**AC servo motor, 80 mm frame, 750 W**

**Who needs it and why**
- Builders of packaging and handling machines who already use our servo drives need a sealed motor for washed-down axes.
- We build motors on our own lines. Dedicated tooling is acceptable if the volume repays it.

**Output**
- 750 W: 2.4 N m continuous at 3,000 rpm, 8.4 N m peak for 2 s, 6,000 rpm maximum. No brake.
- Shaft load 392 N radial at mid-projection and 147 N axial either way, for 20,000 h at 3,000 rpm.

**Drive**
- 230 V three-phase PWM, up to 5 A continuous and 20 A peak.
- Absolute position at 17 bits a turn over RS-485, on 5 V. Turns are counted on a 3.6 V battery when power is off.
- The drive trips when the motor reports 100 °C.
- Two leads, at least 300 mm long, with keyed four-pin power and nine-pin signal plugs. Pull, push or twist must not reach the connections.

**Machine interface**
- 80 mm square flange, pilot 70 h7 × 3 mm, four 6.6 mm holes on a 90 mm circle.
- M6 bolts tightened from behind with a 10 mm driver.
- Shaft 19 h6, tip 35 mm from the mounting face, at least 26 mm usable; 6 × 6 × 25 mm key; M6 end thread.

**Size and mass, without leads**
- At most 120 mm behind the mounting face and 65 mm above the axis; inside the flange square on the other three sides.
- At most 2.5 kg.

**Environment**
- IP67, including shaft and cable exits.
- −20 to 60 °C. Full torque to 40 °C on a 250 × 250 × 6 mm aluminium plate; 70% at 60 °C.

**Business**
- 60,000 a year.
- Factory cost at most €75.

---

**What the brief asks of each end**

The radial load acts 17.5 mm in front of the mounting face. With bearing centres at 12 and 83.5 mm behind it, the rear bearing takes 392 × 29.5 / 71.5 = 162 N and the front one 554 N. Thrust can add to the bearing preload. At the rear, heat decides: the drive trips at 100 °C, and the position sensor sits on the motor's warm end.

**Turns between two limits**

I choose twelve slots and ten poles, with one coil on each tooth, because the end turns stay short. The stack is 42 mm long, with a 42.4 mm bore. Each phase has four coils of 39 turns. With a 1.1 T fundamental in the gap and a winding factor of 0.933, the torque constant is 3√2 × 156 × 0.933 × 1.1 × 0.042 × 0.021 = 0.60 N m/A cold. I take 0.56 with warm magnets.

Rated torque plus drag then needs about 4.5 A. Thirty-four turns would need 5.2 A, above the drive's limit. At 6,000 rpm the back EMF is 0.60 / √3 × 628 = 218 V, and 42 turns would give 235 V, above the supply. Thirty-nine lies between. Peak torque needs 8.4 / 0.56 = 15 A, and I estimate 17 A with saturation.

**A closed stator ring**

A core split into twelve segments can be wound fuller, but it has 1,440 loose laminations to stack and join. The cost aim decides for a closed ring of 120 sheets, 0.35 mm M270-35A, from a progressive die. The needle then needs a 2 mm lane in each slot. Thirty-nine wires of 0.82 mm over enamel fill 20.6 of the 32 mm² beside it, or 64%, under the 79% of square-stacked turns. A winding trial must confirm the ring.

PET film faced with aramid paper, 0.2 mm thick in all, lines the slots and separates the coils. A moulded PBT-GF30 ring carries the end turns at each end. The rear ring holds twelve terminals, and a circuit board joins them into three phases and a star point. Filled epoxy fixes the winding and carries its heat to the housing.

**A rotor that enters complete**

Twenty neodymium magnets, 3.2 mm thick, are bonded to ten flats on a laminated core. At 6,000 rpm each pulls with 0.0048 kg × 628² × 0.019 m = 36 N, or 0.17 MPa on its bond. A 0.2 mm aramid band backs the bond and leaves 0.4 mm of running gap.

The front bearing is a 6204, held both ways by shoulders and retaining rings. A wave spring preloads the rear bearing with 89 N, so thrust at the front reaches 236 N. The equivalent load is about 0.56 × 554 + 1.9 × 236 = 760 N. With a 12.8 kN rating that gives about 26,500 h at 3,000 rpm. A 6004, rated near 10 kN, gives about 13,000 h under the same load and fails.

The rear 6002 floats, so shaft and housing can grow by different amounts with heat. Its 32 mm outside diameter passes the stator bore, so it goes in already fitted to the rotor. The C45 shaft sees its highest bending stress in the 19.4 mm relief behind the front bearing: 10.5 N m gives 15 MPa, or 45 MPa with a notch factor of 3, against some 250 MPa in fatigue. The interface and bearings set its diameters, not strength.

**Housing and shields**

A die-cast pot with its flange in one piece would save a joint. Over 81 mm, one degree of draft leaves 1.4 mm of taper to bore out, beside a finished wall of only 2.4 mm at the corner channels. I use a 6063 extrusion, which has no draft, between two die-cast A380 shields. Whether 60,000 a year repays the dies must be costed.

Channels in the four corners leave 5.6 mm between each flange bolt's axis and the wall, so a 10 mm driver passes. Four M3 × 90 tie screws run through voids in the extrusion. At 2 kN each they give about 4 × 2,000 × 0.15 × 0.038 = 46 N m of friction against the 8.4 N m peak.

The stator is 0.09 to 0.16 mm tight in the housing. Aluminium outgrows steel by about 11.4 × 10⁻⁶ per K, so the loosest fit lets go near 127 °C. A 4 mm pin backs it up.

**Keeping the encoder below its trip**

Copper loss at the rated point is 3 × 4.5² × 0.72 Ω × 1.33 = 58 W. Iron, seal and bearings bring the estimated total to 91 W. On a black plate at 40 °C I estimate 94 °C at the housing, 106 °C in the winding and 92 °C at the encoder. Rubbing bearing seals would add about 20 W and reach the trip, so both bearings have non-contact seals and only the oil seal rubs.

An optical encoder needs a clean disc and close alignment. A magnetic one costs less to assemble: a 6 mm magnet in a brass hub on the shaft's end faces a sensor chip under the encoder board. Magnet and board are 2.2 mm apart, which leaves about 1 mm in front of the chip. A drawn steel cup screens it from outside fields. The commutation offset is stored electronically, so nothing is adjusted by hand.

**Sealing and the two leads**

An FKM lip seal runs on the shaft's 20 mm collar. O-rings of 1.5 mm seal the shields at 23% squeeze, and another seals the encoder cover. Both leads leave forwards from the top face, so they add no length.

The power cores plug into the winding board through a window in the housing, and earth has its own screw. A flange crimped on the power cable lies in a slot in the moulded cap and takes pull and twist; the rubber grommet only seals. A bought gland holds the signal lead. The cover, outlets and encoder carrier are PBT-GF30 mouldings with draft.

**Order of assembly and service**

1. Bond, line, wind and solder the stator, and test it.
2. Shrink the housing on, pin it and pot it. Fit the power lead.
3. Build the rotor with its rear bearing, front shield and front bearing. Guide it into the stator on a fixture, since the magnets pull sideways.
4. Fit the rear shield and tie screws, then hub, carrier and encoder board.
5. Plug in the signal lead and close the cover.
6. Press in the oil seal, then fit the key and label.

The signal cores have a 90 mm service loop, so the cover stands off while the plug is reached.

**Check against the brief**

- **Rated torque, currents and 750 W:** met by calculation at 4.5 A against 5 A; measured back EMF must confirm the 1.1 T. The 17 A peak, against 20 A, is to be tested.
- **6,000 rpm:** 218 V leaves 12 V in hand, so little torque remains there; to be tested. At −20 °C stronger magnets leave about 2 V, so the drive must weaken the field or the coils lose turns.
- **Heat:** to be tested on a black plate, with an estimated 8 K in hand. Missed on a bright plate, which adds about 14 K and trips the drive. At 60 °C and 70% torque I estimate 95 °C on a black plate, and 104 °C on a bright one, which trips the drive too. The brief names no colour, so before release the buyer must accept a black plate on the data sheet, or the losses must fall by a fifth at both points, so that a bright plate leaves about the same margin. At the rated point that means 73 W in place of 91 W. The stack length, turns and wire for it have still to be worked out, and the model doesn't have this cut yet.
- **Shaft load and life:** met, about 26,500 h by bearing fatigue against 20,000 h. Grease life is to be worked out for 94 °C and tested.
- **Position:** 17 bits and battery counting have their supplies and cores, but the sensor chip, thermistor and circuits aren't in the model yet and must be chosen; accuracy is to be tested.
- **Envelope:** met as drawn. 105.2 of 120 mm behind the face, 58 of 65 mm above the axis, 39.8 of 40 mm to the label's side, which leaves 0.2 mm for the extrusion's tolerance. Its drawing must still set that, and 0.3 mm at the channels.
- **Mass:** 2.2 kg estimated against 2.5 kg; to be weighed.
- **Machine interface:** sizes met, with 29.5 mm of usable shaft against 26 mm. Driver access is met by the drawn sizes: with the bolt's 0.3 mm play in its hole taken off, the corner channels leave the driver 0.3 mm and the signal outlet's shelf leaves it 0.98 mm. A shelf 1 mm lower would clear the driver by only 0.28 mm, less than that play.
- **Leads:** length met, about 350 mm each against 300 mm. Holding strength is to be tested; the power anchor's walls are 1.5 mm thick.
- **IP67:** to be tested. The plugs at the lead ends aren't sealed and need a dry enclosure. The buyer must confirm one within the leads' reach, or the plugs must be sealed types.
- **−20 °C:** to be tested, since FKM stiffens near there; a low-temperature grade has to be chosen. The NBR seals at the cable exits have little margin at the hot end, so they must become HNBR.
- **€75:** not costed; parts, tools and assembly have to be quoted before release. The closed stator ring, extruded housing, magnetic encoder and moulded outlets serve it.

design.py (build123d, millimetres) builds the pieces and their assembly, and ends with product, the parts list, where each made piece names the folder of its shop programs. Its other words: bodies: what moves as one, the first standing still; joins: how the copies of a body hold; joints: a tree, each at 0 in the pose drawn; cables: drawn only; order: each copy with the way it comes from, and how far; show: about six seconds of the product at work; stands: false if it is held, hung or bolted down; mounted: what a wall, door or bench holds; in_place: wound, tied or threaded where it sits; yearly: how many are made in a year; spec: the ratings, loads, sizes and flows of such a product; drives: what moves each axis; tolerances: datums, sizes and fits that matter, by piece. Part 1 of 2:

FILE: design.py
"""AC servo motor: 80 mm frame, 750 W, 2.4 N m at 3000 rpm, 6000 rpm at most, 12 slots and 10 poles, 17-bit encoder, IP67, no brake.

Pieces on the shaft's axis are built with z running back from the mounting face and y up.
The cable outlets are built with z up.
"""

from math import acos, cos, degrees, pi, radians, sin, sqrt, tan

from build123d import *


# Mounting face: IEC 60072-1 style 80 mm servo flange, pilot 70 h7, four M6 bolts
FLANGE, FLANGE_T, FLANGE_R = 80, 8, 8
PILOT_D, PILOT_H = 70, 3
BOLT_CIRCLE, BOLT_HOLE = 90, 6.6
AXIS_H = FLANGE / 2

# Housing
BODY_HALF, LOBE_HALF, CHANNEL_FLOOR, LOBE_R = 39.7, 25.5, 39.4, 2.5
HOUSING_L = 81
REAR_Z = FLANGE_T + HOUSING_L
BORE_D, LAND_D, LAND_START = 74, 73, 10  # the stator stops on the land
TIE_X, TIE_Y, TIE_HOLE, TIE_L = 35.5, 21.5, 3.6, 90
TIE_ANGLES = (0, 90, 180, 270)
DOWEL_AT, DOWEL_D, DOWEL_L, DOWEL_IN, DOWEL_PLAY_D = (15.5, -36.9), 2, 8, 4.5, 2.2
WINDOW_W, WINDOW_L, WINDOW_R, WINDOW_Z = 15, 5.2, 2.2, 81  # way for the phase plug
EARTH_X, EARTH_Z, LUG_L = 9.3, 66.8, 5.8
PIN_D, PIN_L, PIN_X, PIN_Z, PIN_FLOOR = 4, 8, 9.3, 66, 34.6  # clocks the stator, behind a tooth

# Both shields
CAST_STOCK, CAST_DRAFT = 0.6, 2
SPIGOT_D, SPIGOT_H, SPIGOT_IN = BORE_D - 0.04, 5, 33.4
CORD, GROOVE_D, GROOVE_W, GROOVE_OFF = 1.5, 71.7, 2.1, 1.4  # O-ring 71 x 1.5
DIAGONALS = (45, 135, 225, 315)

# Bearings: bore, outside, width
FRONT_BEARING, FRONT_BEARING_Z = (20, 47, 14), 5  # 6204, fixed
REAR_BEARING, REAR_BEARING_Z = (15, 32, 9), 79  # 6002, floating
BORE_RING_T, BORE_GROOVE_D, BORE_GROOVE_W = 1.75, 49.5, 1.85  # DIN 472, 47
SHAFT_RING_T, SHAFT_GROOVE_D, SHAFT_GROOVE_W = 1.2, 19, 1.3  # DIN 471, 20
FRONT_SEAT_Z = FRONT_BEARING_Z + FRONT_BEARING[2]
FRONT_BOSS_END, FRONT_BOSS_BEVEL = FRONT_SEAT_Z + 1.5, 2.5  # keeps off the coil ends
WAVE_Z, WAVE_GAP = REAR_BEARING_Z + REAR_BEARING[2], 2
CREEP_Z, CREEP_GROOVE_D = 82.5, 34.5  # an O-ring keeps the floating ring from creeping in the aluminium
SEAL_RIBS, SEAL_CHAMFER = 12, 1.2

# Rear shield, from its seat on the housing
REAR_T, REAR_EDGE_R, STEP_Z = 8, 2, 4.5
WEB_T, HUB_HOLE_D, RECESS_D, MOUTH_D, MOUTH_H = 3.5, 25, 58.3, 60.3, 2
REAR_SEAT_D, REAR_BOSS_Z = REAR_BEARING[1] + 0.02, -10.5

# Shaft. Drive end: IEC 60072-1, 19 h6, with a DIN 6885 key and a DIN 332 thread
SHAFT_D, SHAFT_OUT, COLLAR_Z = 19, 35, -5.5
KEY_W, KEY_L, KEYWAY_FLOOR, KEY_BACK = 6, 25, 6, 1
KEYWAY_W = KEY_W - 0.03  # P9
END_THREAD, END_THREAD_L, END_MOUTH = 6, 20, 7.5
SHOULDER_D, CORE_SEAT_D, CORE_SEAT_END, NECK_D = 26, 22.05, 74, 19
JOURNAL_OVER, RELIEF_W, RELIEF_H = 0.01, 1.2, 0.3  # k5 journals
TAB_W, TAB_FLOOR = 4, 9.5  # keyway for the rotor core
SHAFT_END = WAVE_Z - 0.2
HUB_THREAD, HUB_PILOT_D, HUB_PILOT_L = 5, 7, 2.5

# Stator
SLOTS, SHEET, SHEETS, STACK_Z = 12, 0.35, 120, 28
STACK_L = SHEET * SHEETS
STACK_END, STACK_MID = STACK_Z + STACK_L, STACK_Z + STACK_L / 2
STATOR_D, STATOR_BORE = BORE_D + 0.09, 42.4  # shrink fit
TOOTH_W, TOOTH_TIP, TOOTH_ROOT, SLOT_OPENING = 5.8, 22.4, 32.85, 2.4
HALF_SLOT = 180 / SLOTS
SLOT_ANGLES = [2 * HALF_SLOT * k for k in range(SLOTS)]
TOOTH_ANGLES = [a + HALF_SLOT for a in SLOT_ANGLES]
PEG_R, PEG_HOLE, PEG_ANGLES = 34.4, 2, (15, 165, 285)  # for the stacking pins; the first two then take the insulators' pegs

# Insulation
FILM, LINER_OUT, SEPARATOR_OUT = 0.2, 2.3, 5  # the films stand so far out of each end of the stack
LINER_L, SEPARATOR_L = STACK_L + 2 * LINER_OUT, STACK_L + 2 * SEPARATOR_OUT
LINED_TIP, LINED_ROOT, LINED_W = TOOTH_TIP + FILM, TOOTH_ROOT - FILM, TOOTH_W + 2 * FILM
INSULATOR_D, INSULATOR_BORE, INSULATOR_DRAFT = 70.8, STATOR_BORE + 0.6, 0.6
BED_H, BED_R, SHOE_H, SHOE_W, INSULATOR_H = 3, 0.6, 5.6, 9, 7.4
POTTING_Z, POTTING_RECESS_D, POTTING_RECESS_Z = 16, 56, FRONT_BOSS_END + 0.7  # the recess clears the front bearing's boss

# Winding: 39 turns of 0.75 wire, 0.82 over its enamel, fill 64% of the 32 mm2 between the liner and the needle's lane
TURNS, WIRE, WIRE_D, NEEDLE_LANE, COIL_BUILD = 39, 0.75, 0.82, 2, (2.4, 4)
TERMINAL_R, TERMINAL_D, TERMINAL_L, TERMINAL_IN, WIRE_SLOT_W, WIRE_SLOT_H = 33.7, 1, 8.6, 2.8, 3.2, 4
TERMINAL_SEAT_D, KNURL_D, KNURL_L, KNURL_RIDGES = TERMINAL_D - 0.01, TERMINAL_D + 0.08, 2, 8  # only the ridges bite into the plastic

# Connection board and its socket
RING_BOARD_D, RING_BOARD_HOLE, RING_BOARD_T, RING_BOARD_Z = 72.4, 45, 1.2, STACK_END + INSULATOR_H
RING_BOARD_BACK = RING_BOARD_Z + RING_BOARD_T
TERMINAL_HOLE, GUIDE_HOLE = 1.25, 2
GUIDE_R, GUIDE_D, GUIDE_H, GUIDE_ANGLES = 34.2, 1.8, 3.2, (24, 156)  # two guide pegs, so that the board fits one way
PHASE_PITCH, PHASE_SOCKET, PHASE_SOCKET_R = 4.2, (14.2, 9, 4.8), 25.5  # wide, deep, high
PHASE_PLUG, PHASE_PLUG_R = (12.6, 15, 3.8), 28.4

# Rotor
POLES, CORE_FLAT, ROTOR_R, BAND_T = 10, 17.4, 20.6, 0.2
POLE_ANGLES = [90 + 360 / POLES * k for k in range(POLES)]
MAGNET_W, MAGNET_ROWS = 10.2, 2
MAGNET_L = STACK_L / MAGNET_ROWS
CORE_BORE, CORE_HOLE, CORE_HOLE_R = CORE_SEAT_D + 0.04, 3.5, 14.2
BALANCE_D, BALANCE_BORE, BALANCE_T = 39, 22, 3

# Encoder
HUB_AF, HUB_HEX_H, HUB_NOSE_D, HUB_H, HUB_STUB_L = 17, 3, 10, 6.8, 10
TARGET_D, TARGET_T = 6, 2.5
CARRIER_Z, CARRIER_H, CARRIER_D, CARRIER_WALL = REAR_Z + WEB_T, 4.5, 47.2, 1.5
BOARD_D, BOARD_T, BOARD_Z = 44, 1.2, CARRIER_Z + CARRIER_H
BOARD_SCREW_R, BOARD_SCREW_ANGLES, BOARD_HOLE = 18.5, (60, 195, 300), 2.7  # uneven, so that it fits one way
SOCKET_AT, PLUG_BACK, CORE_PITCH, CORE_H = (-7, 14), 6, 1, 1.7  # the socket's mouth faces +x
CONTACT_AT = (0, -19.6)
CUP_BORE, CUP_T, CUP_H, CUP_R, CUP_NOTCH, CUP_NOTCH_ANGLE = CARRIER_D + 1.4, 0.5, 10.4, 1.5, (9, 8.4), 136

# Encoder cover, from its seat on the rear shield
COVER_Z, COVER_H, COVER_WALL = REAR_Z + REAR_T, 8.2, 1.8
COVER_R, COVER_SIDE, COVER_TOP, PAD_HALF = 35.6, 36.2, 39.3, 16.5
COVER_SCREW_R, COVER_LOBE_R, COVER_GRIP = 33.5, 4.9, 5
COVER_SPIGOT_D, COVER_BORE, COVER_SPIGOT_H = 58, 55.4, 3.5
CUP_Z, CUP_RIB_H = COVER_Z + COVER_H - COVER_WALL - CUP_H, 4  # the cup is bonded into the cover and comes off with it
PORT_X, PORT_D = 17.7, 4.4
SHELF_X, SHELF_TOP, SHELF_T = (7.6, 36.6), COVER_TOP + 4, 5.2  # the outlet's seat; it clears a 10 mm driver on the flange bolt

# Encoder outlet, from the middle of its seat on the cover
TOWER_X, TOWER_Y = 22.3, COVER_Z + COVER_H / 2
TOWER_W, TOWER_H, TOWER_WALL, TOWER_EDGE = 16.2, 14.5, 1.5, 0.8
EAR_X, EAR_T, PAD_GAP, PAD_GASKET_T = 11.1, 3.4, 1.2, 1.5
NECK_X, GLAND_H, NECK_OUT, NECK_L, NECK_FLARE, GLAND_THREAD = 1.4, 7.8, 12.6, 9.8, 2.5, 10
GLAND_AF, GLAND_L, SIGNAL_CABLE = 12, 14, 6
GLAND_STUB, GLAND_WASHER_T, GLAND_GAP = 8, 1.5, 1.2

# Power outlet, from the middle of its seat on the housing
OUTLET_Y, OUTLET_W, OUTLET_L, OUTLET_R, BASE_T = 71, 34, 31.4, 1.3, 2.2
OUTLET_SCREWS = [(x * 13.5, y * 12.7) for x in (-1, 1) for y in (-1, 1)]
CAP_FLANGE_T, CAP_H, CAP_HALF, CAP_FRONT, CAP_WALL = 3.2, 14.9, 15.5, -15, 1.7
BAY_X, BAY_Y, ROOF_Y, ROOF_SLOPE, FACET_H, FACET_LEAN = 10.1, 9.7, 4, 19, 7.3, 19
CAP_REAR = WINDOW_Z + WINDOW_L / 2 - OUTLET_Y + CAP_WALL  # the rear bay covers the phase plug
CABLE_H, POWER_CABLE, ARCH_R, ARCH_OUT, ARCH_NECK_R = 6.9, 7.5, 7.5, 2.8, 5.6
GASKET_T, GASKET_SEAT = 1.5, 1.15  # squeezed by 23%
GROMMET_BORE, GROMMET_IN = POWER_CABLE - 0.5, 5
FERRULE_D, FERRULE_L, FERRULE_Y, FERRULE_FLANGE, ANCHOR_WALL = POWER_CABLE + 2, 6, -8.9, (15, 10.8, 2), 1.5
PHASE_CORE, SIGNAL_CORE = 1.8, 0.8  # over their insulation
SMALL_SCREW, SMALL_SCREW_L, CAP_SCREW_L, SMALL_HOLE = 2.5, 10, 8, 2.9
LABEL = (44, 26, 0.1)

# Tapped holes: thread, tap drill, thread depth, drilled depth
TIE_TAP = (3, 2.5, 5.5, 6.4)
SMALL_TAP = (SMALL_SCREW, 2.05, 5.8, 6.6)
CAP_TAP = (SMALL_SCREW, 2.05, 3.3, 4)
END_TAP = (END_THREAD, 5, END_THREAD_L, 23)
HUB_TAP = (HUB_THREAD, 4.2, 11.5, 14)
GLAND_TAP = (8.4, 10)  # M10 x 1: thread depth, drilled depth


def polar(r, angle):
    return r * cos(radians(angle)), r * sin(radians(angle))


def turned(point, angle):
    c, s = polar(1, angle)
    return point[0] * c - point[1] * s, point[0] * s + point[1] * c


def lean(height, angle):
    return height * tan(radians(angle))


def half_section(*points):
    """Half section of a round body: (radius, z), or (radius, z, fillet)."""
    return polygon(points, Plane.XZ)


def polygon(points, plane=Plane.XY):
    """Outline through (x, y), or (x, y, fillet)."""
    if sum(a[0] * b[1] - a[1] * b[0] for a, b in zip(points, [*points[1:], points[0]])) < 0:
        points = points[::-1]
    with BuildSketch(plane) as outline:
        Polygon(*[p[:2] for p in points], align=None)
        for p in points:
            if len(p) > 2:
                fillet(outline.vertices().sort_by_distance((p[0], p[1], 0))[0], p[2])
    return outline.sketch


def mirrored(half):
    """The points of a right half, and their images in the left."""
    return [*half, *[(-p[0], *p[1:]) for p in reversed(half)]]


def drafted(outline, height, angle):
    """An outline on z = 0, raised so high, with its walls leaning in by this draft."""
    with BuildPart() as prism:
        extrude(outline, height, dir=(0, 0, 1))
        draft(prism.faces().filter_by(Axis.Z, reverse=True), Plane.XY, angle)
    return prism.part


def film(folds, length):
    """A strip of film whose middle runs through these folds, each bent over one thickness."""
    with BuildPart() as strip:
        with BuildSketch():
            with BuildLine():
                FilletPolyline(*folds, radius=1.5 * FILM)
            trace(line_width=FILM)
        extrude(amount=length / 2, dir=(0, 0, 1), both=True)
    return strip.part


def blind_hole(thread, drill, thread_depth, depth):
    """A tapped or reamed hole with its drill point, running down from z = 0."""
    with BuildPart() as hole:
        revolve(half_section((0, 0), (thread / 2, 0), (thread / 2, -thread_depth), (drill / 2, -thread_depth),
                             (drill / 2, -depth), (0, -depth - lean(drill / 2, 20))), Axis.Z)
    return hole.part


def body_outline(z=0):
    """The square section with a channel in each corner for the flange bolts."""
    root = CHANNEL_FLOOR * sqrt(2) - LOBE_HALF
    corner = [(BODY_HALF, LOBE_HALF, LOBE_R), (root, LOBE_HALF, 1), (LOBE_HALF, root, 1), (LOBE_HALF, BODY_HALF, LOBE_R)]
    return polygon([(*turned(p, a), p[2]) for a in TIE_ANGLES for p in corner], Plane.XY.offset(z))


TIES = [turned((TIE_X, TIE_Y), a) for a in TIE_ANGLES]
BOLTS = [polar(BOLT_CIRCLE / 2, a) for a in DIAGONALS]
COVER_SCREWS = [polar(COVER_SCREW_R, a) for a in DIAGONALS]
BOARD_SCREWS = [polar(BOARD_SCREW_R, a) for a in BOARD_SCREW_ANGLES]
TERMINALS = [polar(TERMINAL_R, a) for a in TOOTH_ANGLES]
GUIDES = [polar(GUIDE_R, a) for a in GUIDE_ANGLES]
DOWEL_HOLE = (DOWEL_D, DOWEL_D - 0.1, DOWEL_IN, DOWEL_IN + 0.6)


def spigot_cut(seat, way):
    """What the lathe takes off a shield's seat and spigot, with the O-ring's groove."""
    r, root, z = SPIGOT_D / 2, GROOVE_D / 2, lambda h: seat + way * h
    return half_section((FLANGE, z(0)), (r, z(0)), (r, z(GROOVE_OFF)), (root, z(GROOVE_OFF)), (root, z(GROOVE_OFF + GROOVE_W)),
                        (r, z(GROOVE_OFF + GROOVE_W)), (r, z(SPIGOT_H - 0.5)), (r - 1, z(SPIGOT_H + 0.5)), (FLANGE, z(SPIGOT_H + 0.5)))


# ---------------------------------------------------------------- frame


def front_casting():
    stock, bore, boss_end, rib_top = CAST_STOCK, FRONT_BEARING[1] / 2, FRONT_BOSS_END, FLANGE_T + 2
    with BuildPart() as casting:
        with BuildSketch(Plane.XY.offset(-stock)):
            RectangleRounded(FLANGE, FLANGE, FLANGE_R)
        extrude(amount=FLANGE_T + 2 * stock, taper=CAST_DRAFT)
        # Pilot, spigot and bearing boss
        revolve(half_section((0, -PILOT_H), (PILOT_D / 2 + 0.4, -PILOT_H), (PILOT_D / 2 + stock, -stock, 0.8), (PILOT_D / 2 + 2, -stock),
                             (BORE_D / 2 + 1.8, FLANGE_T + stock), (BORE_D / 2 + stock, FLANGE_T + stock, 0.8),
                             (BORE_D / 2 + 0.35, FLANGE_T + SPIGOT_H), (SPIGOT_IN + 0.2, FLANGE_T + SPIGOT_H), (SPIGOT_IN, rib_top, 0.8),
                             (27.3, rib_top, 0.8), (27, boss_end - FRONT_BOSS_BEVEL, 1), (27 - FRONT_BOSS_BEVEL, boss_end, 1), (0, boss_end)), Axis.Z)
        revolve(half_section((0, -PILOT_H), (bore - 0.3, -PILOT_H), (bore - 0.8, FRONT_SEAT_Z - 0.5, 0.8), (bore - 3, FRONT_SEAT_Z - 0.5),
                             (bore - 3.25, boss_end), (0, boss_end)), Axis.Z, mode=Mode.SUBTRACT)
        # Eight pockets between ribs
        with BuildSketch(Plane.XY.offset(rib_top)):
            Circle(SPIGOT_IN - 0.9)
            Circle(28.2, mode=Mode.SUBTRACT)
            with PolarLocations(30, 8):
                Rectangle(10, 2.4, mode=Mode.SUBTRACT)
            fillet(vertices(), 1.6)
        extrude(amount=1.5 - rib_top, taper=3.3, mode=Mode.SUBTRACT)
        fillet([e for e in casting.edges() if abs(e.center().Z - 1.5) < 0.01], 0.9)
        # Cored bolt holes
        with Locations(*[(x, y, -stock) for x, y in BOLTS]):
            Cone(2.55, 3.05, FLANGE_T + 2 * stock, align=(Align.CENTER, Align.CENTER, Align.MIN), mode=Mode.SUBTRACT)
    return casting.part


def make_front_shield():
    pilot, bore, groove = PILOT_D / 2, FRONT_BEARING[1] / 2, BORE_GROOVE_D / 2
    with BuildPart() as shield:
        add(front_casting())
        # Mounting face and pilot
        revolve(half_section((FLANGE, 0), (pilot, 0), (pilot, 0.5 - PILOT_H), (pilot - 1, -0.5 - PILOT_H), (FLANGE, -0.5 - PILOT_H)),
                Axis.Z, mode=Mode.SUBTRACT)
        # One bore takes the bearing, its retaining ring and the oil seal
        ring_z = FRONT_BEARING_Z - BORE_GROOVE_W
        revolve(half_section((0, -PILOT_H), (bore + SEAL_CHAMFER, -PILOT_H), (bore, SEAL_CHAMFER - PILOT_H), (bore, ring_z), (groove, ring_z),
                             (groove, FRONT_BEARING_Z), (bore, FRONT_BEARING_Z), (bore, FRONT_SEAT_Z, 0.2), (0, FRONT_SEAT_Z)), Axis.Z, mode=Mode.SUBTRACT)
        revolve(spigot_cut(FLANGE_T, 1), Axis.Z, mode=Mode.SUBTRACT)
        with Locations(*[Location((x, y, 0), (180, 0, 0)) for x, y in BOLTS]):
            CounterSinkHole(BOLT_HOLE / 2, BOLT_HOLE / 2 + 0.2, FLANGE_T, 90)
        with Locations(*[(x, y, FLANGE_T) for x, y in TIES]):
            add(blind_hole(*TIE_TAP), mode=Mode.SUBTRACT)
        with Locations((*DOWEL_AT, FLANGE_T)):
            add(blind_hole(*DOWEL_HOLE), mode=Mode.SUBTRACT)
    return shield.part


def housing_profile():
    """The extrusion: two voids in each lobe, four of them for the tie screws."""
    with BuildSketch() as profile:
        add(body_outline())
        Circle(LAND_D / 2 - 0.4, mode=Mode.SUBTRACT)
        with Locations(*TIES, *[(y, x) for x, y in TIES]):
            Circle(TIE_HOLE / 2, mode=Mode.SUBTRACT)
    return profile.sketch


def housing_bore():
    """(radius, z) from the rear end to the front, with a lead-in for each O-ring."""
    r, land, stop = BORE_D / 2, LAND_D / 2, STACK_Z - FLANGE_T
    return [(r + 0.4, HOUSING_L), (r, HOUSING_L - 1.1), (r, stop), (land, stop), (land, LAND_START), (r, LAND_START - 2), (r, 1.1), (r + 0.4, 0)]


def make_housing():
    top = Plane(origin=(0, BODY_HALF, -FLANGE_T), x_dir=(-1, 0, 0), z_dir=(0, 1, 0))
    with BuildPart() as housing:
        extrude(housing_profile(), HOUSING_L)
        revolve(half_section((0, HOUSING_L), *housing_bore(), (0, 0)), Axis.Z, mode=Mode.SUBTRACT)
        # Plug window, stator pin and earth screw lie inside the outlet's gasket; the outlet's screws lie outside it, so their holes are blind
        with BuildSketch(top):
            with Locations((0, WINDOW_Z)):
                RectangleRounded(WINDOW_W, WINDOW_L, WINDOW_R)
            with Locations((PIN_X, PIN_Z)):
                Circle(PIN_D / 2)
            with Locations((-EARTH_X, EARTH_Z)):
                Circle(1.5)
        extrude(amount=-7, mode=Mode.SUBTRACT)
        with Locations(*[top.location * Pos(x, OUTLET_Y + y) for x, y in OUTLET_SCREWS]):
            add(blind_hole(*CAP_TAP), mode=Mode.SUBTRACT)
        with Locations(Location((*DOWEL_AT, 0), (180, 0, 0)), Location((*DOWEL_AT, HOUSING_L))):
            Hole(DOWEL_PLAY_D / 2, DOWEL_IN)
    return housing.part


def rear_casting():
    stock, seat, floor = CAST_STOCK, REAR_SEAT_D / 2, WAVE_Z + WAVE_GAP - REAR_Z
    with BuildPart() as casting:
        extrude(body_outline(-stock), REAR_T + stock, taper=CAST_DRAFT)
        fillet(casting.edges().group_by(Axis.Z)[-1], REAR_EDGE_R)
        # A step for the head of each tie screw
        with BuildSketch(Plane.XY.offset(STEP_Z)):
            with Locations(*[Location((*turned((TIE_X + 4.4, TIE_Y + 4.4), a), 0), a) for a in TIE_ANGLES]):
                RectangleRounded(16, 16, 3.6)
        extrude(amount=REAR_T - STEP_Z, taper=-5, mode=Mode.SUBTRACT)
        # Spigot, web and bearing boss
        revolve(half_section((0, 0), (BORE_D / 2 + 1.8, 0), (BORE_D / 2 + 1.8, -stock), (BORE_D / 2 + stock, -stock, 0.8),
                             (BORE_D / 2 + 0.35, -SPIGOT_H), (SPIGOT_IN + 0.3, -SPIGOT_H),
                             (SPIGOT_IN, -stock, 1), (20, -stock, 1), (19.45, REAR_BOSS_Z, 0.8), (0, REAR_BOSS_Z)), Axis.Z)
        rib = polygon(mirrored([(2.4, 0), (2.4, -stock), (1.5, -stock, 0.7), (1.25, -3, 0.6)]), Plane.YZ.offset(seat + 2))
        for angle in DIAGONALS:
            extrude(rib.rotate(Axis.Z, angle), SPIGOT_IN - seat - 0.5)
        with BuildSketch(Plane.XY.offset(-stock)):
            with Locations(*BOARD_SCREWS):
                Circle(3.4)
        extrude(amount=-4, taper=5)
        revolve(half_section((0, REAR_BOSS_Z), (seat - 0.3, REAR_BOSS_Z), (seat - 0.85, floor - 0.5, 0.8), (HUB_HOLE_D / 2 - 0.4, floor - 0.5),
                             (HUB_HOLE_D / 2 - 0.75, WEB_T + 0.5), (RECESS_D / 2 - 0.7, WEB_T + 0.5, 0.8), (RECESS_D / 2 - 0.35, REAR_T), (0, REAR_T)),
                Axis.Z, mode=Mode.SUBTRACT)
    return casting.part


def make_rear_shield():
    seat, floor, recess, mouth = REAR_SEAT_D / 2, WAVE_Z + WAVE_GAP - REAR_Z, RECESS_D / 2, MOUTH_D / 2
    with BuildPart() as shield:
        add(rear_casting())
        revolve(spigot_cut(0, -1), Axis.Z, mode=Mode.SUBTRACT)
        # Bearing seat, pilot for the encoder's carrier, and the recess with the seat of the cover's O-ring
        revolve(half_section((0, REAR_BOSS_Z), (seat + 0.5, REAR_BOSS_Z), (seat, REAR_BOSS_Z + 0.5), (seat, floor, 0.2), (HUB_HOLE_D / 2, floor),
                             (HUB_HOLE_D / 2, WEB_T - 0.4), (HUB_HOLE_D / 2 + 0.4, WEB_T), (recess, WEB_T, 0.2), (recess, REAR_T - MOUTH_H),
                             (mouth, REAR_T - MOUTH_H, 0.2), (mouth, REAR_T - 0.5), (mouth + 0.25, REAR_T), (0, REAR_T)), Axis.Z, mode=Mode.SUBTRACT)
        with Locations((0, 0, CREEP_Z - REAR_Z)):
            Cylinder(CREEP_GROOVE_D / 2, GROOVE_W, align=(Align.CENTER, Align.CENTER, Align.MIN), mode=Mode.SUBTRACT)
        with Locations(*[(x, y, STEP_Z) for x, y in TIES]):
            Hole(TIE_HOLE / 2 - 0.1, STEP_Z)
        with Locations(*[(x, y, REAR_T) for x, y in COVER_SCREWS], *[(x, y, WEB_T) for x, y in BOARD_SCREWS]):
            add(blind_hole(*SMALL_TAP), mode=Mode.SUBTRACT)
        with Locations(Location((*DOWEL_AT, 0), (180, 0, 0))):
            add(blind_hole(*DOWEL_HOLE), mode=Mode.SUBTRACT)
    return shield.part


def make_rating_label():
    with BuildPart() as label:
        with BuildSketch():
            RectangleRounded(*LABEL[:2], 2)
        extrude(amount=LABEL[2])
    return label.part


# ---------------------------------------------------------------- stator


def beside_lane(u, off):
    """How far from its tooth's middle, at u along the tooth, a point lies that is so far off the slot's middle."""
    return lean(u, HALF_SLOT) - off / cos(radians(HALF_SLOT))


def slot_corners(inset=0):
    """Lip, tip, root and floor of the slot that lies on +x, on its lower side, so far clear of the iron."""
    tip, root, flank = TOOTH_TIP + inset, TOOTH_ROOT - inset, TOOTH_W / 2 + inset
    return [turned(p, -HALF_SLOT) for p in ((tip, beside_lane(tip, SLOT_OPENING / 2)), (tip, flank), (root, flank), (root, beside_lane(root, 0)))]


def slot_points():
    """A slot with its opening, which runs on into the bore."""
    lip, tip, root, floor = slot_corners()
    lower = [(STATOR_BORE / 2 - 1.5, -SLOT_OPENING / 2), (*lip, 0.3), (*tip, 2 * FILM), (*root, 2 * FILM)]
    return [*lower, (*floor, 2 * FILM), *[(p[0], -p[1], *p[2:]) for p in reversed(lower)]]


def pin_notch():
    return [(x - PIN_X, *rest) for x, *rest in mirrored([(PIN_D / 2, PIN_FLOOR - 0.1, 0.3), (PIN_D / 2, STATOR_D / 2)])]


def make_stator_lamination():
    # One closed ring with a bonding varnish, needle wound; the winding is sized for the needle's lane
    with BuildPart() as lamination:
        with BuildSketch():
            Circle(STATOR_D / 2)
            Circle(STATOR_BORE / 2, mode=Mode.SUBTRACT)
            with PolarLocations(0, SLOTS):
                add(polygon(slot_points()), mode=Mode.SUBTRACT)
            with Locations(*[polar(PEG_R, a) for a in PEG_ANGLES]):
                Circle(PEG_HOLE / 2, mode=Mode.SUBTRACT)
            add(polygon(pin_notch()), mode=Mode.SUBTRACT)
        extrude(amount=SHEET)
    return lamination.part


def liner_folds():
    *side, floor = slot_corners(FILM / 2)
    return [*side, floor, *[(x, -y) for x, y in reversed(side)]]


def make_slot_liner():
    """One film from lip to lip of the slot on +x, and longer than the stack; the insulators' beds hold it endwise."""
    return film(liner_folds(), LINER_L)


def separator_folds():
    wing, leg = LINED_TIP + FILM / 2, (NEEDLE_LANE - FILM) / 2
    side = [turned((wing, LINED_W / 2 + FILM), -HALF_SLOT), turned((wing, beside_lane(wing, leg)), -HALF_SLOT), (LINED_ROOT + 0.5, -leg)]
    return [*side, *[(x, -y) for x, y in reversed(side)]]


def make_phase_separator():
    """A hat of film in the needle's lane: a leg lies on each coil, and its wings lap the liner's lips and shut the slot."""
    return film(separator_folds(), SEPARATOR_L)


def make_tooth_insulator():
    """One ring for an end of the stack: a bed on each tooth, between a shoe and the outer wall, which carries the terminals."""
    with BuildPart() as insulator:
        # The plate has the stack's slots, for the liners' ends
        with BuildSketch():
            Circle(INSULATOR_D / 2)
            RegularPolygon(INSULATOR_BORE / 2, SLOTS, major_radius=False, mode=Mode.SUBTRACT)
            with PolarLocations(0, SLOTS):
                add(polygon(slot_points()), mode=Mode.SUBTRACT)
        extrude(amount=LINER_OUT)
        with BuildSketch(mode=Mode.PRIVATE) as wall:
            Circle(INSULATOR_D / 2)
            RegularPolygon(LINED_ROOT, SLOTS, major_radius=False, mode=Mode.SUBTRACT)
        with BuildSketch(mode=Mode.PRIVATE) as shoe:
            with Locations((INSULATOR_BORE / 2, 0)):
                Rectangle(LINED_TIP - INSULATOR_BORE / 2, SHOE_W, align=(Align.MIN, Align.CENTER))
        bed = extrude(polygon(mirrored([(LINED_W / 2, 0), (LINED_W / 2, BED_H - LINER_OUT, BED_R)]), Plane.YZ.offset(TOOTH_TIP - 0.3)),
                      TOOTH_ROOT - TOOTH_TIP + 0.6, mode=Mode.PRIVATE)
        with Locations((0, 0, LINER_OUT)):
            add(drafted(wall.sketch, INSULATOR_H - LINER_OUT, INSULATOR_DRAFT))
            with PolarLocations(0, SLOTS, HALF_SLOT):
                add([drafted(shoe.sketch, SHOE_H - LINER_OUT, INSULATOR_DRAFT), bed])
        # A wire slot and a terminal's hole behind each tooth
        with BuildSketch(Plane.XY.offset(WIRE_SLOT_H)):
            with PolarLocations(TERMINAL_R, SLOTS, HALF_SLOT):
                Rectangle(5, WIRE_SLOT_W)
        extrude(amount=INSULATOR_H, taper=-1, mode=Mode.SUBTRACT)
        with Locations(*[(x, y, WIRE_SLOT_H) for x, y in TERMINALS]):
            Hole(TERMINAL_SEAT_D / 2, TERMINAL_IN)
        # Pegs for the stack below, and for the board above
        stack_pegs = [polar(PEG_R, a) for a in PEG_ANGLES[:2]]
        for places, way, base, d, height in ((stack_pegs, 180, 0, PEG_HOLE - 0.15, 2), (GUIDES, 0, INSULATOR_H, GUIDE_D, GUIDE_H)):
            peg = revolve(half_section((0, 0), (d / 2, 0), (d / 2 - 0.03, height - 0.8), (d / 2 - 0.35, height), (0, height)), Axis.Z, mode=Mode.PRIVATE)
            with Locations(*[Location((x, y, base), (way, 0, 0)) for x, y in places]):
                add(peg)
    return insulator.part


def coil_body(grow=0):
    """The room of the turns round the tooth on +x, with that tooth left in it."""
    ends = (LINED_TIP + FILM + 0.05 - 3 * grow, LINED_ROOT - 0.1 + 3 * grow)
    with BuildPart() as body:
        for u, build in zip(ends, COIL_BUILD):
            with BuildSketch(Plane.YZ.offset(u)):
                RectangleRounded(2 * (beside_lane(u, NEEDLE_LANE / 2) + grow), STACK_L + 2 * (BED_H + build + grow), build + BED_R)
        loft()
    return body.part


def coil_wires():
    """For the pair of teeth on each side of +x: the link between its coils, and each end wrapped round its terminal."""
    level = STACK_L / 2 + INSULATOR_H - 1.3
    with BuildPart() as wires:
        with Locations((TERMINAL_R - 4, 0, level)):
            Cylinder(WIRE_D / 2, 14, rotation=(90, 0, 0))
        with BuildSketch(Plane.XY.offset(level - 1.5 * WIRE_D)):
            with PolarLocations(TERMINAL_R, 2, -HALF_SLOT, 2 * HALF_SLOT, endpoint=True):
                Circle(TERMINAL_D / 2 + WIRE_D)
                Circle(TERMINAL_D / 2, mode=Mode.SUBTRACT)
        extrude(amount=2 * WIRE_D)
    return wires.part


def make_coil():
    """Two neighbouring teeth, wound opposite ways in one run from one terminal to the next."""
    with BuildPart() as tooth:
        add(coil_body())
        with BuildSketch(Plane.YZ):
            RectangleRounded(LINED_W, STACK_L + 2 * BED_H, BED_R)
        extrude(amount=TOOTH_ROOT, mode=Mode.SUBTRACT)
    with BuildPart() as coil:
        with PolarLocations(0, 2, -HALF_SLOT, 2 * HALF_SLOT, endpoint=True):
            add(tooth.part)
        add(coil_wires())
    return coil.part


def make_connection_board():
    with BuildPart() as board:
        with BuildSketch():
            Circle(RING_BOARD_D / 2)
            Circle(RING_BOARD_HOLE / 2, mode=Mode.SUBTRACT)
            with Locations(*TERMINALS):
                Circle(TERMINAL_HOLE / 2, mode=Mode.SUBTRACT)
            with Locations(*GUIDES):
                Circle(GUIDE_HOLE / 2, mode=Mode.SUBTRACT)
        extrude(amount=RING_BOARD_T)
    return board.part


def insulator_places():
    return [Location((0, 0, STACK_Z), (0, 180, 0)), Location((0, 0, STACK_END))]


def make_potting():
    """Poured round a mandrel, rear end up, until it beds the board; it keys in front of the housing's land."""
    # What soaks in between wires, films and iron is left as a hairline gap
    bore, land, mandrel, recess, level = BORE_D / 2, LAND_D / 2, STATOR_BORE / 2, POTTING_RECESS_D / 2, RING_BOARD_BACK - 0.4
    plate, hat, middle = INSULATOR_D / 2 - 0.2, NEEDLE_LANE / 2 - FILM / 2, Plane.XY.offset(STACK_MID)
    with BuildPart() as resin:
        # Round the front and the rear coil ends
        revolve(half_section((recess + 0.2, POTTING_Z), (bore, POTTING_Z), (land, FLANGE_T + LAND_START), (land, STACK_Z), (plate, STACK_Z),
                             (plate, STACK_Z - LINER_OUT), (mandrel, STACK_Z - LINER_OUT), (mandrel, POTTING_RECESS_Z),
                             (recess - FRONT_BOSS_BEVEL, POTTING_RECESS_Z), (recess, POTTING_RECESS_Z - FRONT_BOSS_BEVEL)), Axis.Z)
        revolve(half_section((bore, level), (bore, STACK_END), (plate, STACK_END), (plate, STACK_END + LINER_OUT), (mandrel, STACK_END + LINER_OUT),
                             (mandrel, level)), Axis.Z)
        # Through each slot's opening and its separator
        with BuildSketch(middle):
            with PolarLocations(0, SLOTS):
                add(polygon([(mandrel + 0.1, -hat), (LINED_ROOT + 0.5, -hat), (LINED_ROOT + 0.5, hat), (mandrel + 0.1, hat)]))
        extrude(amount=STACK_L / 2 + BED_H, both=True)
        with Locations(*insulator_places()):
            add(make_tooth_insulator(), mode=Mode.SUBTRACT)
        with Locations(middle):
            with PolarLocations(0, SLOTS, HALF_SLOT):
                add(coil_body(0.08), mode=Mode.SUBTRACT)
            with PolarLocations(0, SLOTS):
                add(make_phase_separator(), mode=Mode.SUBTRACT)
            with PolarLocations(0, SLOTS // 2, 2 * HALF_SLOT):
                add(coil_wires(), mode=Mode.SUBTRACT)
        with Locations(*[(x, y, RING_BOARD_BACK) for x, y in TERMINALS]):
            Hole(TERMINAL_D / 2, TERMINAL_L)
        with Locations((0, 0, RING_BOARD_Z)):
            add(plain_ring(RING_BOARD_HOLE, RING_BOARD_D, RING_BOARD_T), mode=Mode.SUBTRACT)
    return resin.solids().sort_by(SortBy.VOLUME)[-1]


# ---------------------------------------------------------------- rotor


def shaft_lands():
    """The ground lands: diameter, from, to."""
    return [(SHAFT_D, -SHAFT_OUT, COLLAR_Z),
            (FRONT_BEARING[0] + JOURNAL_OVER, COLLAR_Z, FRONT_SEAT_Z - RELIEF_W),
            (CORE_SEAT_D, STACK_Z - BALANCE_T + RELIEF_W, CORE_SEAT_END),
            (REAR_BEARING[0] + JOURNAL_OVER, REAR_BEARING_Z + RELIEF_W, SHAFT_END)]


def shaft_grooves():
    """The retaining ring's groove and the reliefs at the shoulders: diameter, from, to."""
    _, front, core, rear = shaft_lands()
    return [(SHAFT_GROOVE_D, FRONT_BEARING_Z - SHAFT_GROOVE_W, FRONT_BEARING_Z),
            (FRONT_BEARING[0] - 2 * RELIEF_H, front[2], FRONT_SEAT_Z),
            (BALANCE_BORE - 2 * RELIEF_H, core[1] - RELIEF_W, core[1]),
            (REAR_BEARING[0] - 2 * RELIEF_H, REAR_BEARING_Z, rear[1])]


def shaft_outline(stock=0):
    """(radius, z) from the drive end to the rear end, with so much stock on the lands."""
    end, front, core, rear = [land[0] / 2 + stock for land in shaft_lands()]
    shoulder, core_z = SHOULDER_D / 2, STACK_Z - BALANCE_T
    return [(SHAFT_D / 2 - 1, -SHAFT_OUT), (end, 1 + stock - SHAFT_OUT), (end, COLLAR_Z), (front, COLLAR_Z + 1.2), (front, FRONT_SEAT_Z),
            (shoulder - 0.4, FRONT_SEAT_Z), (shoulder, FRONT_SEAT_Z + 0.4), (shoulder, core_z - 0.4), (shoulder - 0.4, core_z), (core, core_z),
            (core, CORE_SEAT_END - 1), (NECK_D / 2, CORE_SEAT_END + 1.5), (NECK_D / 2, REAR_BEARING_Z), (rear, REAR_BEARING_Z),
            (rear, SHAFT_END - 0.6 - stock), (rear - 0.6 - stock, SHAFT_END)]


def make_shaft():
    with BuildPart() as shaft:
        revolve(half_section((0, -SHAFT_OUT), *shaft_outline(), (0, SHAFT_END)), Axis.Z)
        for d, start, end in shaft_grooves():
            revolve(half_section((d / 2, start), (d / 2 + 2, start), (d / 2 + 2, end), (d / 2, end)), Axis.Z, mode=Mode.SUBTRACT)
        # Keyways: the drive key's runs out at the tip, the core's at the neck
        with BuildSketch(Plane.XZ.offset(-KEYWAY_FLOOR)):
            with Locations((0, -SHAFT_OUT)):
                SlotOverall(2 * (KEY_L + KEY_BACK), KEYWAY_W, rotation=90)
        extrude(amount=-KEY_W, mode=Mode.SUBTRACT)
        with BuildSketch(Plane.XZ.offset(-TAB_FLOOR)):
            with Locations((0, REAR_BEARING_Z)):
                SlotCenterToCenter(2 * (REAR_BEARING_Z - STACK_Z), TAB_W + 0.1, rotation=90)
        extrude(amount=-TAB_W, mode=Mode.SUBTRACT)
        with Locations(Location((0, 0, -SHAFT_OUT), (180, 0, 0))):
            add(blind_hole(*END_TAP), mode=Mode.SUBTRACT)
            CounterSinkHole(END_TAP[1] / 2, END_MOUTH / 2, 3, 60)
        with Locations((0, 0, SHAFT_END)):
            add(blind_hole(*HUB_TAP), mode=Mode.SUBTRACT)
            CounterSinkHole(HUB_PILOT_D / 2, HUB_PILOT_D / 2 + 0.4, HUB_PILOT_L + 0.5, 60)
    return shaft.part


def make_key():
    with BuildPart() as key:
        with BuildSketch(Plane.XZ):
            SlotOverall(2 * KEY_L, KEY_W, rotation=90)
            split(bisect_by=Plane.XZ, keep=Keep.BOTTOM)
        extrude(amount=-KEY_W)
        chamfer([e for f in key.faces().filter_by(Axis.Y) for e in f.edges()], 0.25)
    return key.part


def core_points():
    """Ten flats for the magnets, with a nib between each two."""
    nib, corner = 0.45, CORE_FLAT / cos(pi / POLES)
    foot = corner - nib * tan(pi / POLES)
    shape = [(foot, -nib), (corner + 0.6, -nib, 0.2), (corner + 0.6, nib, 0.2), (foot, nib)]
    return [(*turned(p, a + 180 / POLES), *p[2:]) for a in POLE_ANGLES for p in shape]


def make_rotor_lamination():
    with BuildPart() as lamination:
        with BuildSketch():
            add(polygon(core_points()))
            Circle(CORE_BORE / 2, mode=Mode.SUBTRACT)
            with Locations((0, TAB_FLOOR + 0.2)):
                RectangleRounded(TAB_W, 3, 0.3, align=(Align.CENTER, Align.MIN))  # key tab
            with PolarLocations(CORE_HOLE_R, POLES // 2, 270):
                Circle(CORE_HOLE / 2, mode=Mode.SUBTRACT)
        extrude(amount=SHEET)
    return lamination.part


def make_magnet():
    with BuildPart() as magnet:
        with BuildSketch():
            Circle(ROTOR_R)
            with Locations((CORE_FLAT, 0)):
                Rectangle(ROTOR_R, MAGNET_W, align=(Align.MIN, Align.CENTER), mode=Mode.INTERSECT)
        extrude(amount=MAGNET_L)
    return magnet.part


def make_magnet_band():
    with BuildPart() as band:
        with BuildSketch():
            Circle(ROTOR_R + BAND_T)
            Circle(ROTOR_R, mode=Mode.SUBTRACT)
        extrude(amount=STACK_L)
    return band.part


def make_balance_ring():
    with BuildPart() as ring:
        with BuildSketch():
            Circle(BALANCE_D / 2)
            Circle(BALANCE_BORE / 2, mode=Mode.SUBTRACT)
        extrude(amount=BALANCE_T)
    return ring.part


# ---------------------------------------------------------------- encoder


def hub_stub():
    """(radius, z) from the thread's tip to the face that clamps the rear bearing."""
    thread, pilot, relief = HUB_THREAD / 2, HUB_PILOT_D / 2 - 0.015, 1.85
    return [(relief, -HUB_STUB_L), (thread, 0.65 - HUB_STUB_L), (thread, -HUB_PILOT_L - 1.8), (relief, -HUB_PILOT_L - 1.8), (relief, -HUB_PILOT_L),
            (pilot - 0.3, -HUB_PILOT_L), (pilot, 0.3 - HUB_PILOT_L), (pilot, 0, 0.2)]


def make_encoder_hub():
    nose, pocket = HUB_NOSE_D / 2, TARGET_D / 2 + 0.025
    with BuildPart() as hub:
        revolve(half_section((0, -HUB_STUB_L), *hub_stub(), (HUB_AF, 0), (HUB_AF, HUB_HEX_H), (nose, HUB_HEX_H, 0.2), (nose, HUB_H - 0.3),
                             (nose - 0.3, HUB_H), (pocket, HUB_H), (pocket, HUB_H - TARGET_T), (0, HUB_H - TARGET_T)), Axis.Z)
        with BuildSketch():
            RegularPolygon(HUB_AF / 2, 6, major_radius=False)
        extrude(amount=HUB_STUB_L, both=True, mode=Mode.INTERSECT)
    return hub.part


def make_encoder_carrier():
    outer, pilot, wall, top = CARRIER_D / 2, HUB_HOLE_D / 2 - 0.07, CARRIER_WALL, CARRIER_H + BOARD_T - 0.2
    with BuildPart() as carrier:
        revolve(half_section((pilot - wall + 0.1, -2), (pilot - 0.4, -2), (pilot - 0.03, -1.5), (pilot, 0), (outer, 0), (outer - 0.06, top - 0.4),
                             (outer - 0.4, top), (outer - wall + 0.1, top), (outer - wall, wall, 0.6), (pilot - wall, wall)), Axis.Z)
        with BuildSketch():
            with Locations(*[Location((*xy, 0), a) for xy, a in zip(BOARD_SCREWS, BOARD_SCREW_ANGLES)]):
                Circle(2.7)
                Rectangle(outer - wall / 2 - BOARD_SCREW_R, 5.4, align=(Align.MIN, Align.CENTER))
        extrude(amount=CARRIER_H, taper=1)
        with BuildSketch():
            with Locations(*BOARD_SCREWS):
                Circle(BOARD_HOLE / 2)
        extrude(amount=CARRIER_H, taper=-1, mode=Mode.SUBTRACT)
    return carrier.part


def make_encoder_board():
    with BuildPart() as board:
        with BuildSketch():
            Circle(BOARD_D / 2)
            with Locations(*BOARD_SCREWS):
                Circle(BOARD_HOLE / 2, mode=Mode.SUBTRACT)
        extrude(amount=BOARD_T)
    return board.part


def make_shield_cup():
    r, floor = CUP_BORE / 2, CUP_H - CUP_T
    with BuildPart() as cup:
        revolve(half_section((0, floor), (r, floor, CUP_R), (r, 0), (r + CUP_T, 0), (r + CUP_T, CUP_H, CUP_R + CUP_T), (0, CUP_H)), Axis.Z)
        with BuildSketch(Plane.YZ):
            RectangleRounded(CUP_NOTCH[0], 2 * CUP_NOTCH[1], 1.5)  # way for the lead
        extrude(amount=CUP_BORE, mode=Mode.SUBTRACT)
    return cup.part


def cover_outline():
    """A pad on each side and a lobe on each diagonal, blended into the round; the top pad carries a shelf for the outlet."""
    blend, under = degrees(acos((COVER_R - COVER_LOBE_R) / COVER_SCREW_R)), SHELF_TOP - SHELF_T
    flank = polar(COVER_LOBE_R, blend)
    flanks = [polar(COVER_R, -blend), (COVER_SCREW_R + flank[0], -flank[1]), (COVER_SCREW_R + flank[0], flank[1]), polar(COVER_R, blend)]
    with BuildSketch() as outline:
        Circle(COVER_R)
        RectangleRounded(2 * COVER_SIDE, 2 * PAD_HALF, 3)
        with Locations((0, 0.5)):
            RectangleRounded(2 * PAD_HALF - 1, 2 * COVER_TOP + 1, 1)
        with Locations(*COVER_SCREWS):
            Circle(COVER_LOBE_R)
        with PolarLocations(0, 4, DIAGONALS[0]):
            add(polygon(flanks))
        add(polygon([(-SHELF_X[0], 0), (-SHELF_X[0], SHELF_TOP + 1), (-SHELF_X[1], SHELF_TOP + 1), (-SHELF_X[1], under), (-TOWER_X - 5, under),
                     (-TOWER_X, under - 5), (-TOWER_X, 0)]))
    return outline.sketch


def above_cover():
    """What lies above the top pad and the shelf."""
    steps = [(FLANGE, COVER_TOP), (-SHELF_X[0], COVER_TOP), (-SHELF_X[0] - 0.2, SHELF_TOP), (-FLANGE, SHELF_TOP), (-FLANGE, FLANGE), (FLANGE, FLANGE)]
    with BuildPart() as above:
        extrude(polygon(steps), COVER_H + 1)
    return above.part


def cover_ports():
    """The lead's way and the pilot holes for the outlet's screws, down from the shelf."""
    top = Plane(origin=(0, SHELF_TOP, COVER_H / 2), x_dir=(-1, 0, 0), z_dir=(0, 1, 0))
    with BuildPart() as ports:
        with BuildSketch(top):
            with Locations((PORT_X, 0)):
                Circle(PORT_D / 2 + 0.1)
        extrude(amount=-25, taper=0.5)
        with BuildSketch(top):
            with Locations((TOWER_X - EAR_X, 0), (TOWER_X + EAR_X, 0)):
                Circle(0.95)
        extrude(amount=-SHELF_T - 1, taper=0.5)
    return ports.part


def cover_pockets():
    # The pads and the shelf are cored out from the seat
    with BuildSketch() as pockets:
        Circle(COVER_R - COVER_WALL)
        Rectangle(2 * (COVER_SIDE - COVER_WALL), 2 * (PAD_HALF - COVER_WALL))
        Rectangle(2 * (PAD_HALF - 0.5 - COVER_WALL), 2 * (COVER_TOP - COVER_WALL))
        with Locations((EAR_X - TOWER_X + 2.4, SHELF_TOP - SHELF_T - 2.4), (PORT_D / 2 + 1.5 - PORT_X, 22)):
            Rectangle(20, 20, align=(Align.MAX, Align.MIN), mode=Mode.SUBTRACT)
        with PolarLocations(COVER_SCREW_R, 4, DIAGONALS[0]):
            Rectangle(12, 2 * COVER_LOBE_R - 1, mode=Mode.SUBTRACT)
        Circle(MOUTH_D / 2 + 0.7, mode=Mode.SUBTRACT)
        port, screw, roof, floor = PORT_X + PORT_D / 2 + 1.5, TOWER_X + EAR_X - 2.6, SHELF_TOP - 1.6, SHELF_TOP - SHELF_T + 1.6
        add(polygon([(-port, roof), (-screw, roof), (-screw, floor), (-port - 5, floor), (-port, floor - 5)]))
        fillet(vertices(), 0.6)
    return [drafted(pocket, COVER_H - COVER_WALL, 1) for pocket in pockets.faces()]

def make_encoder_cover():
    inside, spigot = COVER_H - COVER_WALL, COVER_SPIGOT_D / 2
    with BuildPart() as cover:
        add(drafted(cover_outline(), COVER_H, 1))
        add(above_cover(), mode=Mode.SUBTRACT)
        # Spigot for the O-ring, and the room for the encoder
        revolve(half_section((0, 0), (spigot, 0), (spigot - 0.04, 0.5 - COVER_SPIGOT_H), (spigot - 0.4, -COVER_SPIGOT_H), (0, -COVER_SPIGOT_H)), Axis.Z)
        revolve(half_section((0, -COVER_SPIGOT_H), (COVER_BORE / 2, -COVER_SPIGOT_H), (COVER_BORE / 2 - 0.17, inside, 1), (0, inside)),
                Axis.Z, mode=Mode.SUBTRACT)
        with BuildSketch(Plane.XY.offset(inside)):
            with PolarLocations(CUP_BORE / 2 + CUP_T + 2.1, 4):
                RectangleRounded(4, 1.2, 0.5)  # ribs that centre the cup
        extrude(amount=-CUP_RIB_H, taper=1.5)
        add(cover_pockets(), mode=Mode.SUBTRACT)
        with Locations(*[(x, y, COVER_GRIP) for x, y in COVER_SCREWS]):
            Cone(SMALL_HOLE / 2, SMALL_HOLE / 2 + 0.08, COVER_GRIP, align=(Align.CENTER, Align.CENTER, Align.MAX), mode=Mode.SUBTRACT)
            Cone(2.7, 2.78, COVER_H - COVER_GRIP, align=(Align.CENTER, Align.CENTER, Align.MIN), mode=Mode.SUBTRACT)
        add(cover_ports(), mode=Mode.SUBTRACT)
    return cover.part


# ---------------------------------------------------------------- cable outlets


def neck_bore():
    with BuildPart() as bore:
        with BuildSketch(Plane.XZ.offset(COVER_H / 2 + NECK_L)):
            with Locations((NECK_X, GLAND_H)):
                Circle(GLAND_THREAD / 2 - 0.65)
        extrude(amount=-NECK_L - TOWER_WALL - 1, taper=0.7)
    return bore.part


def outlet_moulding():
    half, depth, wall = TOWER_W / 2, COVER_H / 2, TOWER_WALL
    with BuildPart() as outlet:
        with BuildSketch(Plane.XY.offset(PAD_GAP)):
            RectangleRounded(TOWER_W, COVER_H, 0.8)
        extrude(amount=TOWER_H - PAD_GAP, taper=0.6)
        extrude(polygon([(depth - 2.2, TOWER_H), (depth, TOWER_H - 2.2), (depth, TOWER_H)], Plane.YZ), half, both=True, mode=Mode.SUBTRACT)
        bevels = mirrored([(half + 1, 0), (half + 1, TOWER_H - TOWER_EDGE - 1), (half - TOWER_EDGE - 1, TOWER_H + 1)])
        extrude(polygon(bevels, Plane.XZ), COVER_H, both=True, mode=Mode.INTERSECT)
        # Ears with feet that limit the gasket's squeeze
        with BuildSketch(Plane.XY.offset(PAD_GAP)):
            RectangleRounded(2 * (EAR_X + 3.1), COVER_H, 1.5)
        extrude(amount=EAR_T, taper=0.6)
        with BuildSketch(Plane.XY.offset(PAD_GAP)):
            with Locations((-EAR_X, 0), (EAR_X, 0)):
                Circle(2.1)
        extrude(amount=-PAD_GAP, taper=2)
        with Locations((-EAR_X, 0, 0), (EAR_X, 0, 0)):
            Cone(1.25, 1.2, PAD_GAP + EAR_T, align=(Align.CENTER, Align.CENTER, Align.MIN), mode=Mode.SUBTRACT)
        # Neck for the gland, flared into the tower on its inner side
        for y, x in ((depth - 0.3, NECK_X - NECK_FLARE), (depth + 2 * NECK_FLARE, NECK_X)):
            with BuildSketch(Plane.XZ.offset(y)):
                with Locations((x, GLAND_H)):
                    Circle(NECK_OUT / 2 - 0.4)
        loft()
        with BuildSketch(Plane.XZ.offset(depth - 1)):
            with Locations((NECK_X, GLAND_H)):
                Circle(NECK_OUT / 2 + 0.15)
        extrude(amount=NECK_L + 1, taper=0.7)
        with BuildSketch(Plane.XY.offset(PAD_GAP)):
            RectangleRounded(TOWER_W - 2 * wall, COVER_H - 2 * wall, 0.8)
        extrude(amount=TOWER_H - PAD_GAP - 2.2, taper=0.6, mode=Mode.SUBTRACT)
        add(neck_bore(), mode=Mode.SUBTRACT)
    return outlet.part


def make_encoder_outlet():
    with BuildPart() as outlet:
        add(outlet_moulding())
        with Locations(Plane.XZ.offset(COVER_H / 2 + NECK_L)):
            with Locations((NECK_X, GLAND_H)):
                CounterBoreHole(GLAND_THREAD / 2 - 0.5, GLAND_THREAD / 2, *GLAND_TAP)
    return outlet.part


def make_encoder_gasket():
    with BuildPart() as gasket:
        with BuildSketch():
            RectangleRounded(2 * (EAR_X + 3.1), COVER_H, 1.5)
            with Locations((-EAR_X, 0), (EAR_X, 0)):
                Circle(2.2, mode=Mode.SUBTRACT)
            RectangleRounded(TOWER_W - 2 * TOWER_WALL, PORT_D + 0.2, 1.5, mode=Mode.SUBTRACT)
        extrude(amount=PAD_GASKET_T)
    return gasket.part


def seal_edge(grow=0):
    """Outer edge of the power outlet's seals, which pass inside the four screws."""
    x, y, step_x, step_y = 15.3 + grow, 14.5 + grow, 11 + grow, 10.2 + grow
    return mirrored([(step_x, -y, 1), (step_x, -step_y, 1.5), (x, -step_y, 1), (x, step_y, 1), (step_x, step_y, 1.5), (step_x, y, 1)])


def outlet_opening():
    return mirrored([(12.2, -7.1, 1), (12.2, 7.1, 1), (7.9, 7.1, 1), (7.9, CAP_REAR - CAP_WALL, 1)])


def make_outlet_base():
    with BuildPart() as base:
        with BuildSketch():
            RectangleRounded(OUTLET_W, OUTLET_L, OUTLET_R)
        extrude(amount=BASE_T, taper=1)
        add(drafted(polygon(seal_edge(0.15)), GASKET_SEAT, 2), mode=Mode.SUBTRACT)
        add(drafted(polygon(outlet_opening()), BASE_T, 1), mode=Mode.SUBTRACT)
        with Locations(*OUTLET_SCREWS):
            Cone(SMALL_HOLE / 2, SMALL_HOLE / 2 - 0.05, BASE_T, align=(Align.CENTER, Align.CENTER, Align.MIN), mode=Mode.SUBTRACT)
    return base.part


def make_base_gasket():
    with BuildPart() as gasket:
        extrude(polygon(seal_edge()), GASKET_T)
        extrude(polygon(outlet_opening()), GASKET_T, mode=Mode.SUBTRACT)
    return gasket.part


def arch(r, y):
    """A round-topped section about the power cable, standing on z = 0 at this y."""
    with BuildSketch(Plane.XZ.offset(-y)) as section:
        with BuildLine():
            shoulder = Vector(*polar(r, 2)) + Vector(0, CABLE_H)
            foot = shoulder.X + lean(shoulder.Y, 2)
            Polyline((-shoulder.X, shoulder.Y), (-foot, 0), (foot, 0), (shoulder.X, shoulder.Y))
            ThreePointArc((shoulder.X, shoulder.Y), (0, CABLE_H + r), (-shoulder.X, shoulder.Y))
        make_face()
    return section.sketch


def cap_hood(wall):
    """The faceted hood, scalloped round the four screws; with a wall, the room inside it."""
    x, front, rear, top, bay_x, bay_y = CAP_HALF - wall, CAP_FRONT + wall, CAP_REAR - wall, CAP_H - wall, BAY_X - wall, BAY_Y - wall
    roof = Plane(origin=(0, ROOF_Y - wall / 4, top), z_dir=(0, lean(1, ROOF_SLOPE), 1))
    facet = Plane(origin=(x, bay_y, FACET_H), z_dir=(1, lean(lean(1, FACET_LEAN), ROOF_SLOPE), lean(1, FACET_LEAN)))
    with BuildPart() as hood:
        plan = mirrored([(bay_x, front, 0.6), (bay_x, -bay_y, 2.6), (x, -bay_y, 0.6), (x, bay_y, 0.6), (bay_x, bay_y, 2.6), (bay_x, rear, 0.6)])
        add(drafted(polygon(plan), top, 1))
        chamfer(hood.faces().sort_by(Axis.Z)[-1].edges(), 0.3)
        for plane in (roof, facet, Plane(origin=(-x, bay_y, FACET_H), z_dir=(-facet.z_dir.X, facet.z_dir.Y, facet.z_dir.Z))):
            split(bisect_by=plane, keep=Keep.BOTTOM)
    return hood.part


def anchorage():
    """Two walls that hang from the cap's roof, with a slot between them for the ferrule's flange."""
    width, thick, middle = FERRULE_FLANGE[0] + 0.4, FERRULE_FLANGE[2] + 0.35, FERRULE_Y + FERRULE_FLANGE[2] / 2
    with BuildPart() as walls:
        with BuildSketch(Plane.XY.offset(CAP_H - CAP_WALL + 0.3)):
            with Locations((0, middle)):
                RectangleRounded(width + 2 * ANCHOR_WALL + 0.2, thick + 2 * ANCHOR_WALL + 0.2, 0.6)
        extrude(amount=GASKET_T + CAP_WALL - CAP_H - 0.3, taper=0.6)
        with BuildSketch():
            with Locations((0, middle)):
                RectangleRounded(width, thick, 0.2)
        extrude(amount=CAP_H - CAP_WALL, taper=0.6, mode=Mode.SUBTRACT)
        extrude(arch(FERRULE_D / 2 + 0.25, middle), thick + ANCHOR_WALL, both=True, mode=Mode.SUBTRACT)
    return walls.part


def foot_notch(y, play=0.1):
    """The section of the grommet's feet, or of their notch in the cap."""
    return polygon(mirrored([(10.3 + play, 0), (10.1 + play, 1.3)]), Plane.XZ.offset(-y))


def prising_slots():
    with BuildPart() as slots:
        with BuildSketch():
            with Locations((-OUTLET_W / 2, 0), (OUTLET_W / 2, 0)):
                Rectangle(1.2, 21)
        extrude(amount=1, taper=4)
    return slots.part


def make_outlet_cap():
    front = -OUTLET_L / 2
    with BuildPart() as cap:
        # Flange, and the collar behind the grommet
        extrude(arch(ARCH_R + 0.2, front), -CAP_WALL)
        Box(OUTLET_W, OUTLET_L, CAP_FLANGE_T, align=(Align.CENTER, Align.CENTER, Align.MIN))
        with BuildSketch():
            RectangleRounded(OUTLET_W, OUTLET_L, OUTLET_R)
        extrude(amount=CAP_H, taper=1, mode=Mode.INTERSECT)
        add(cap_hood(0))
        add(cap_hood(CAP_WALL), mode=Mode.SUBTRACT)
        extrude(arch(ARCH_NECK_R, front), -CAP_WALL - 2, mode=Mode.SUBTRACT)
        add(anchorage())  # takes the lead's pull, push and twist
        # Seat of the grommet's frame
        add(drafted(polygon(seal_edge(0.15)), GASKET_SEAT, 2), mode=Mode.SUBTRACT)
        extrude(foot_notch(front), -1.5, mode=Mode.SUBTRACT)
        add(prising_slots(), mode=Mode.SUBTRACT)
        with Locations(*OUTLET_SCREWS):
            Cone(SMALL_HOLE / 2, SMALL_HOLE / 2 - 0.06, CAP_FLANGE_T, align=(Align.CENTER, Align.CENTER, Align.MIN), mode=Mode.SUBTRACT)
    return cap.part


def make_power_grommet():
    front = -OUTLET_L / 2
    with BuildPart() as grommet:
        extrude(arch(ARCH_R, front), ARCH_OUT)
        fillet([e for e in grommet.edges().group_by(Axis.Y)[0] if e.center().Z > 1], 0.8)
        # Neck and inner lip that the cap squeezes, and the frame that seals the cap
        extrude(arch(ARCH_NECK_R + 0.25, front), -2.8)
        extrude(arch(ARCH_NECK_R + 0.5, front + 2.8), 2.8 - GROMMET_IN)
        extrude(polygon(seal_edge()), GASKET_T)
        extrude(polygon(outlet_opening()), GASKET_T, mode=Mode.SUBTRACT)
        extrude(foot_notch(front, 0), -1.4)
        with BuildSketch(Plane.XZ.offset(-front + ARCH_OUT)):
            with Locations((0, CABLE_H)):
                Circle(GROMMET_BORE / 2)  # stretched over the cable
        extrude(amount=-ARCH_OUT - GROMMET_IN, mode=Mode.SUBTRACT)
    return grommet.part
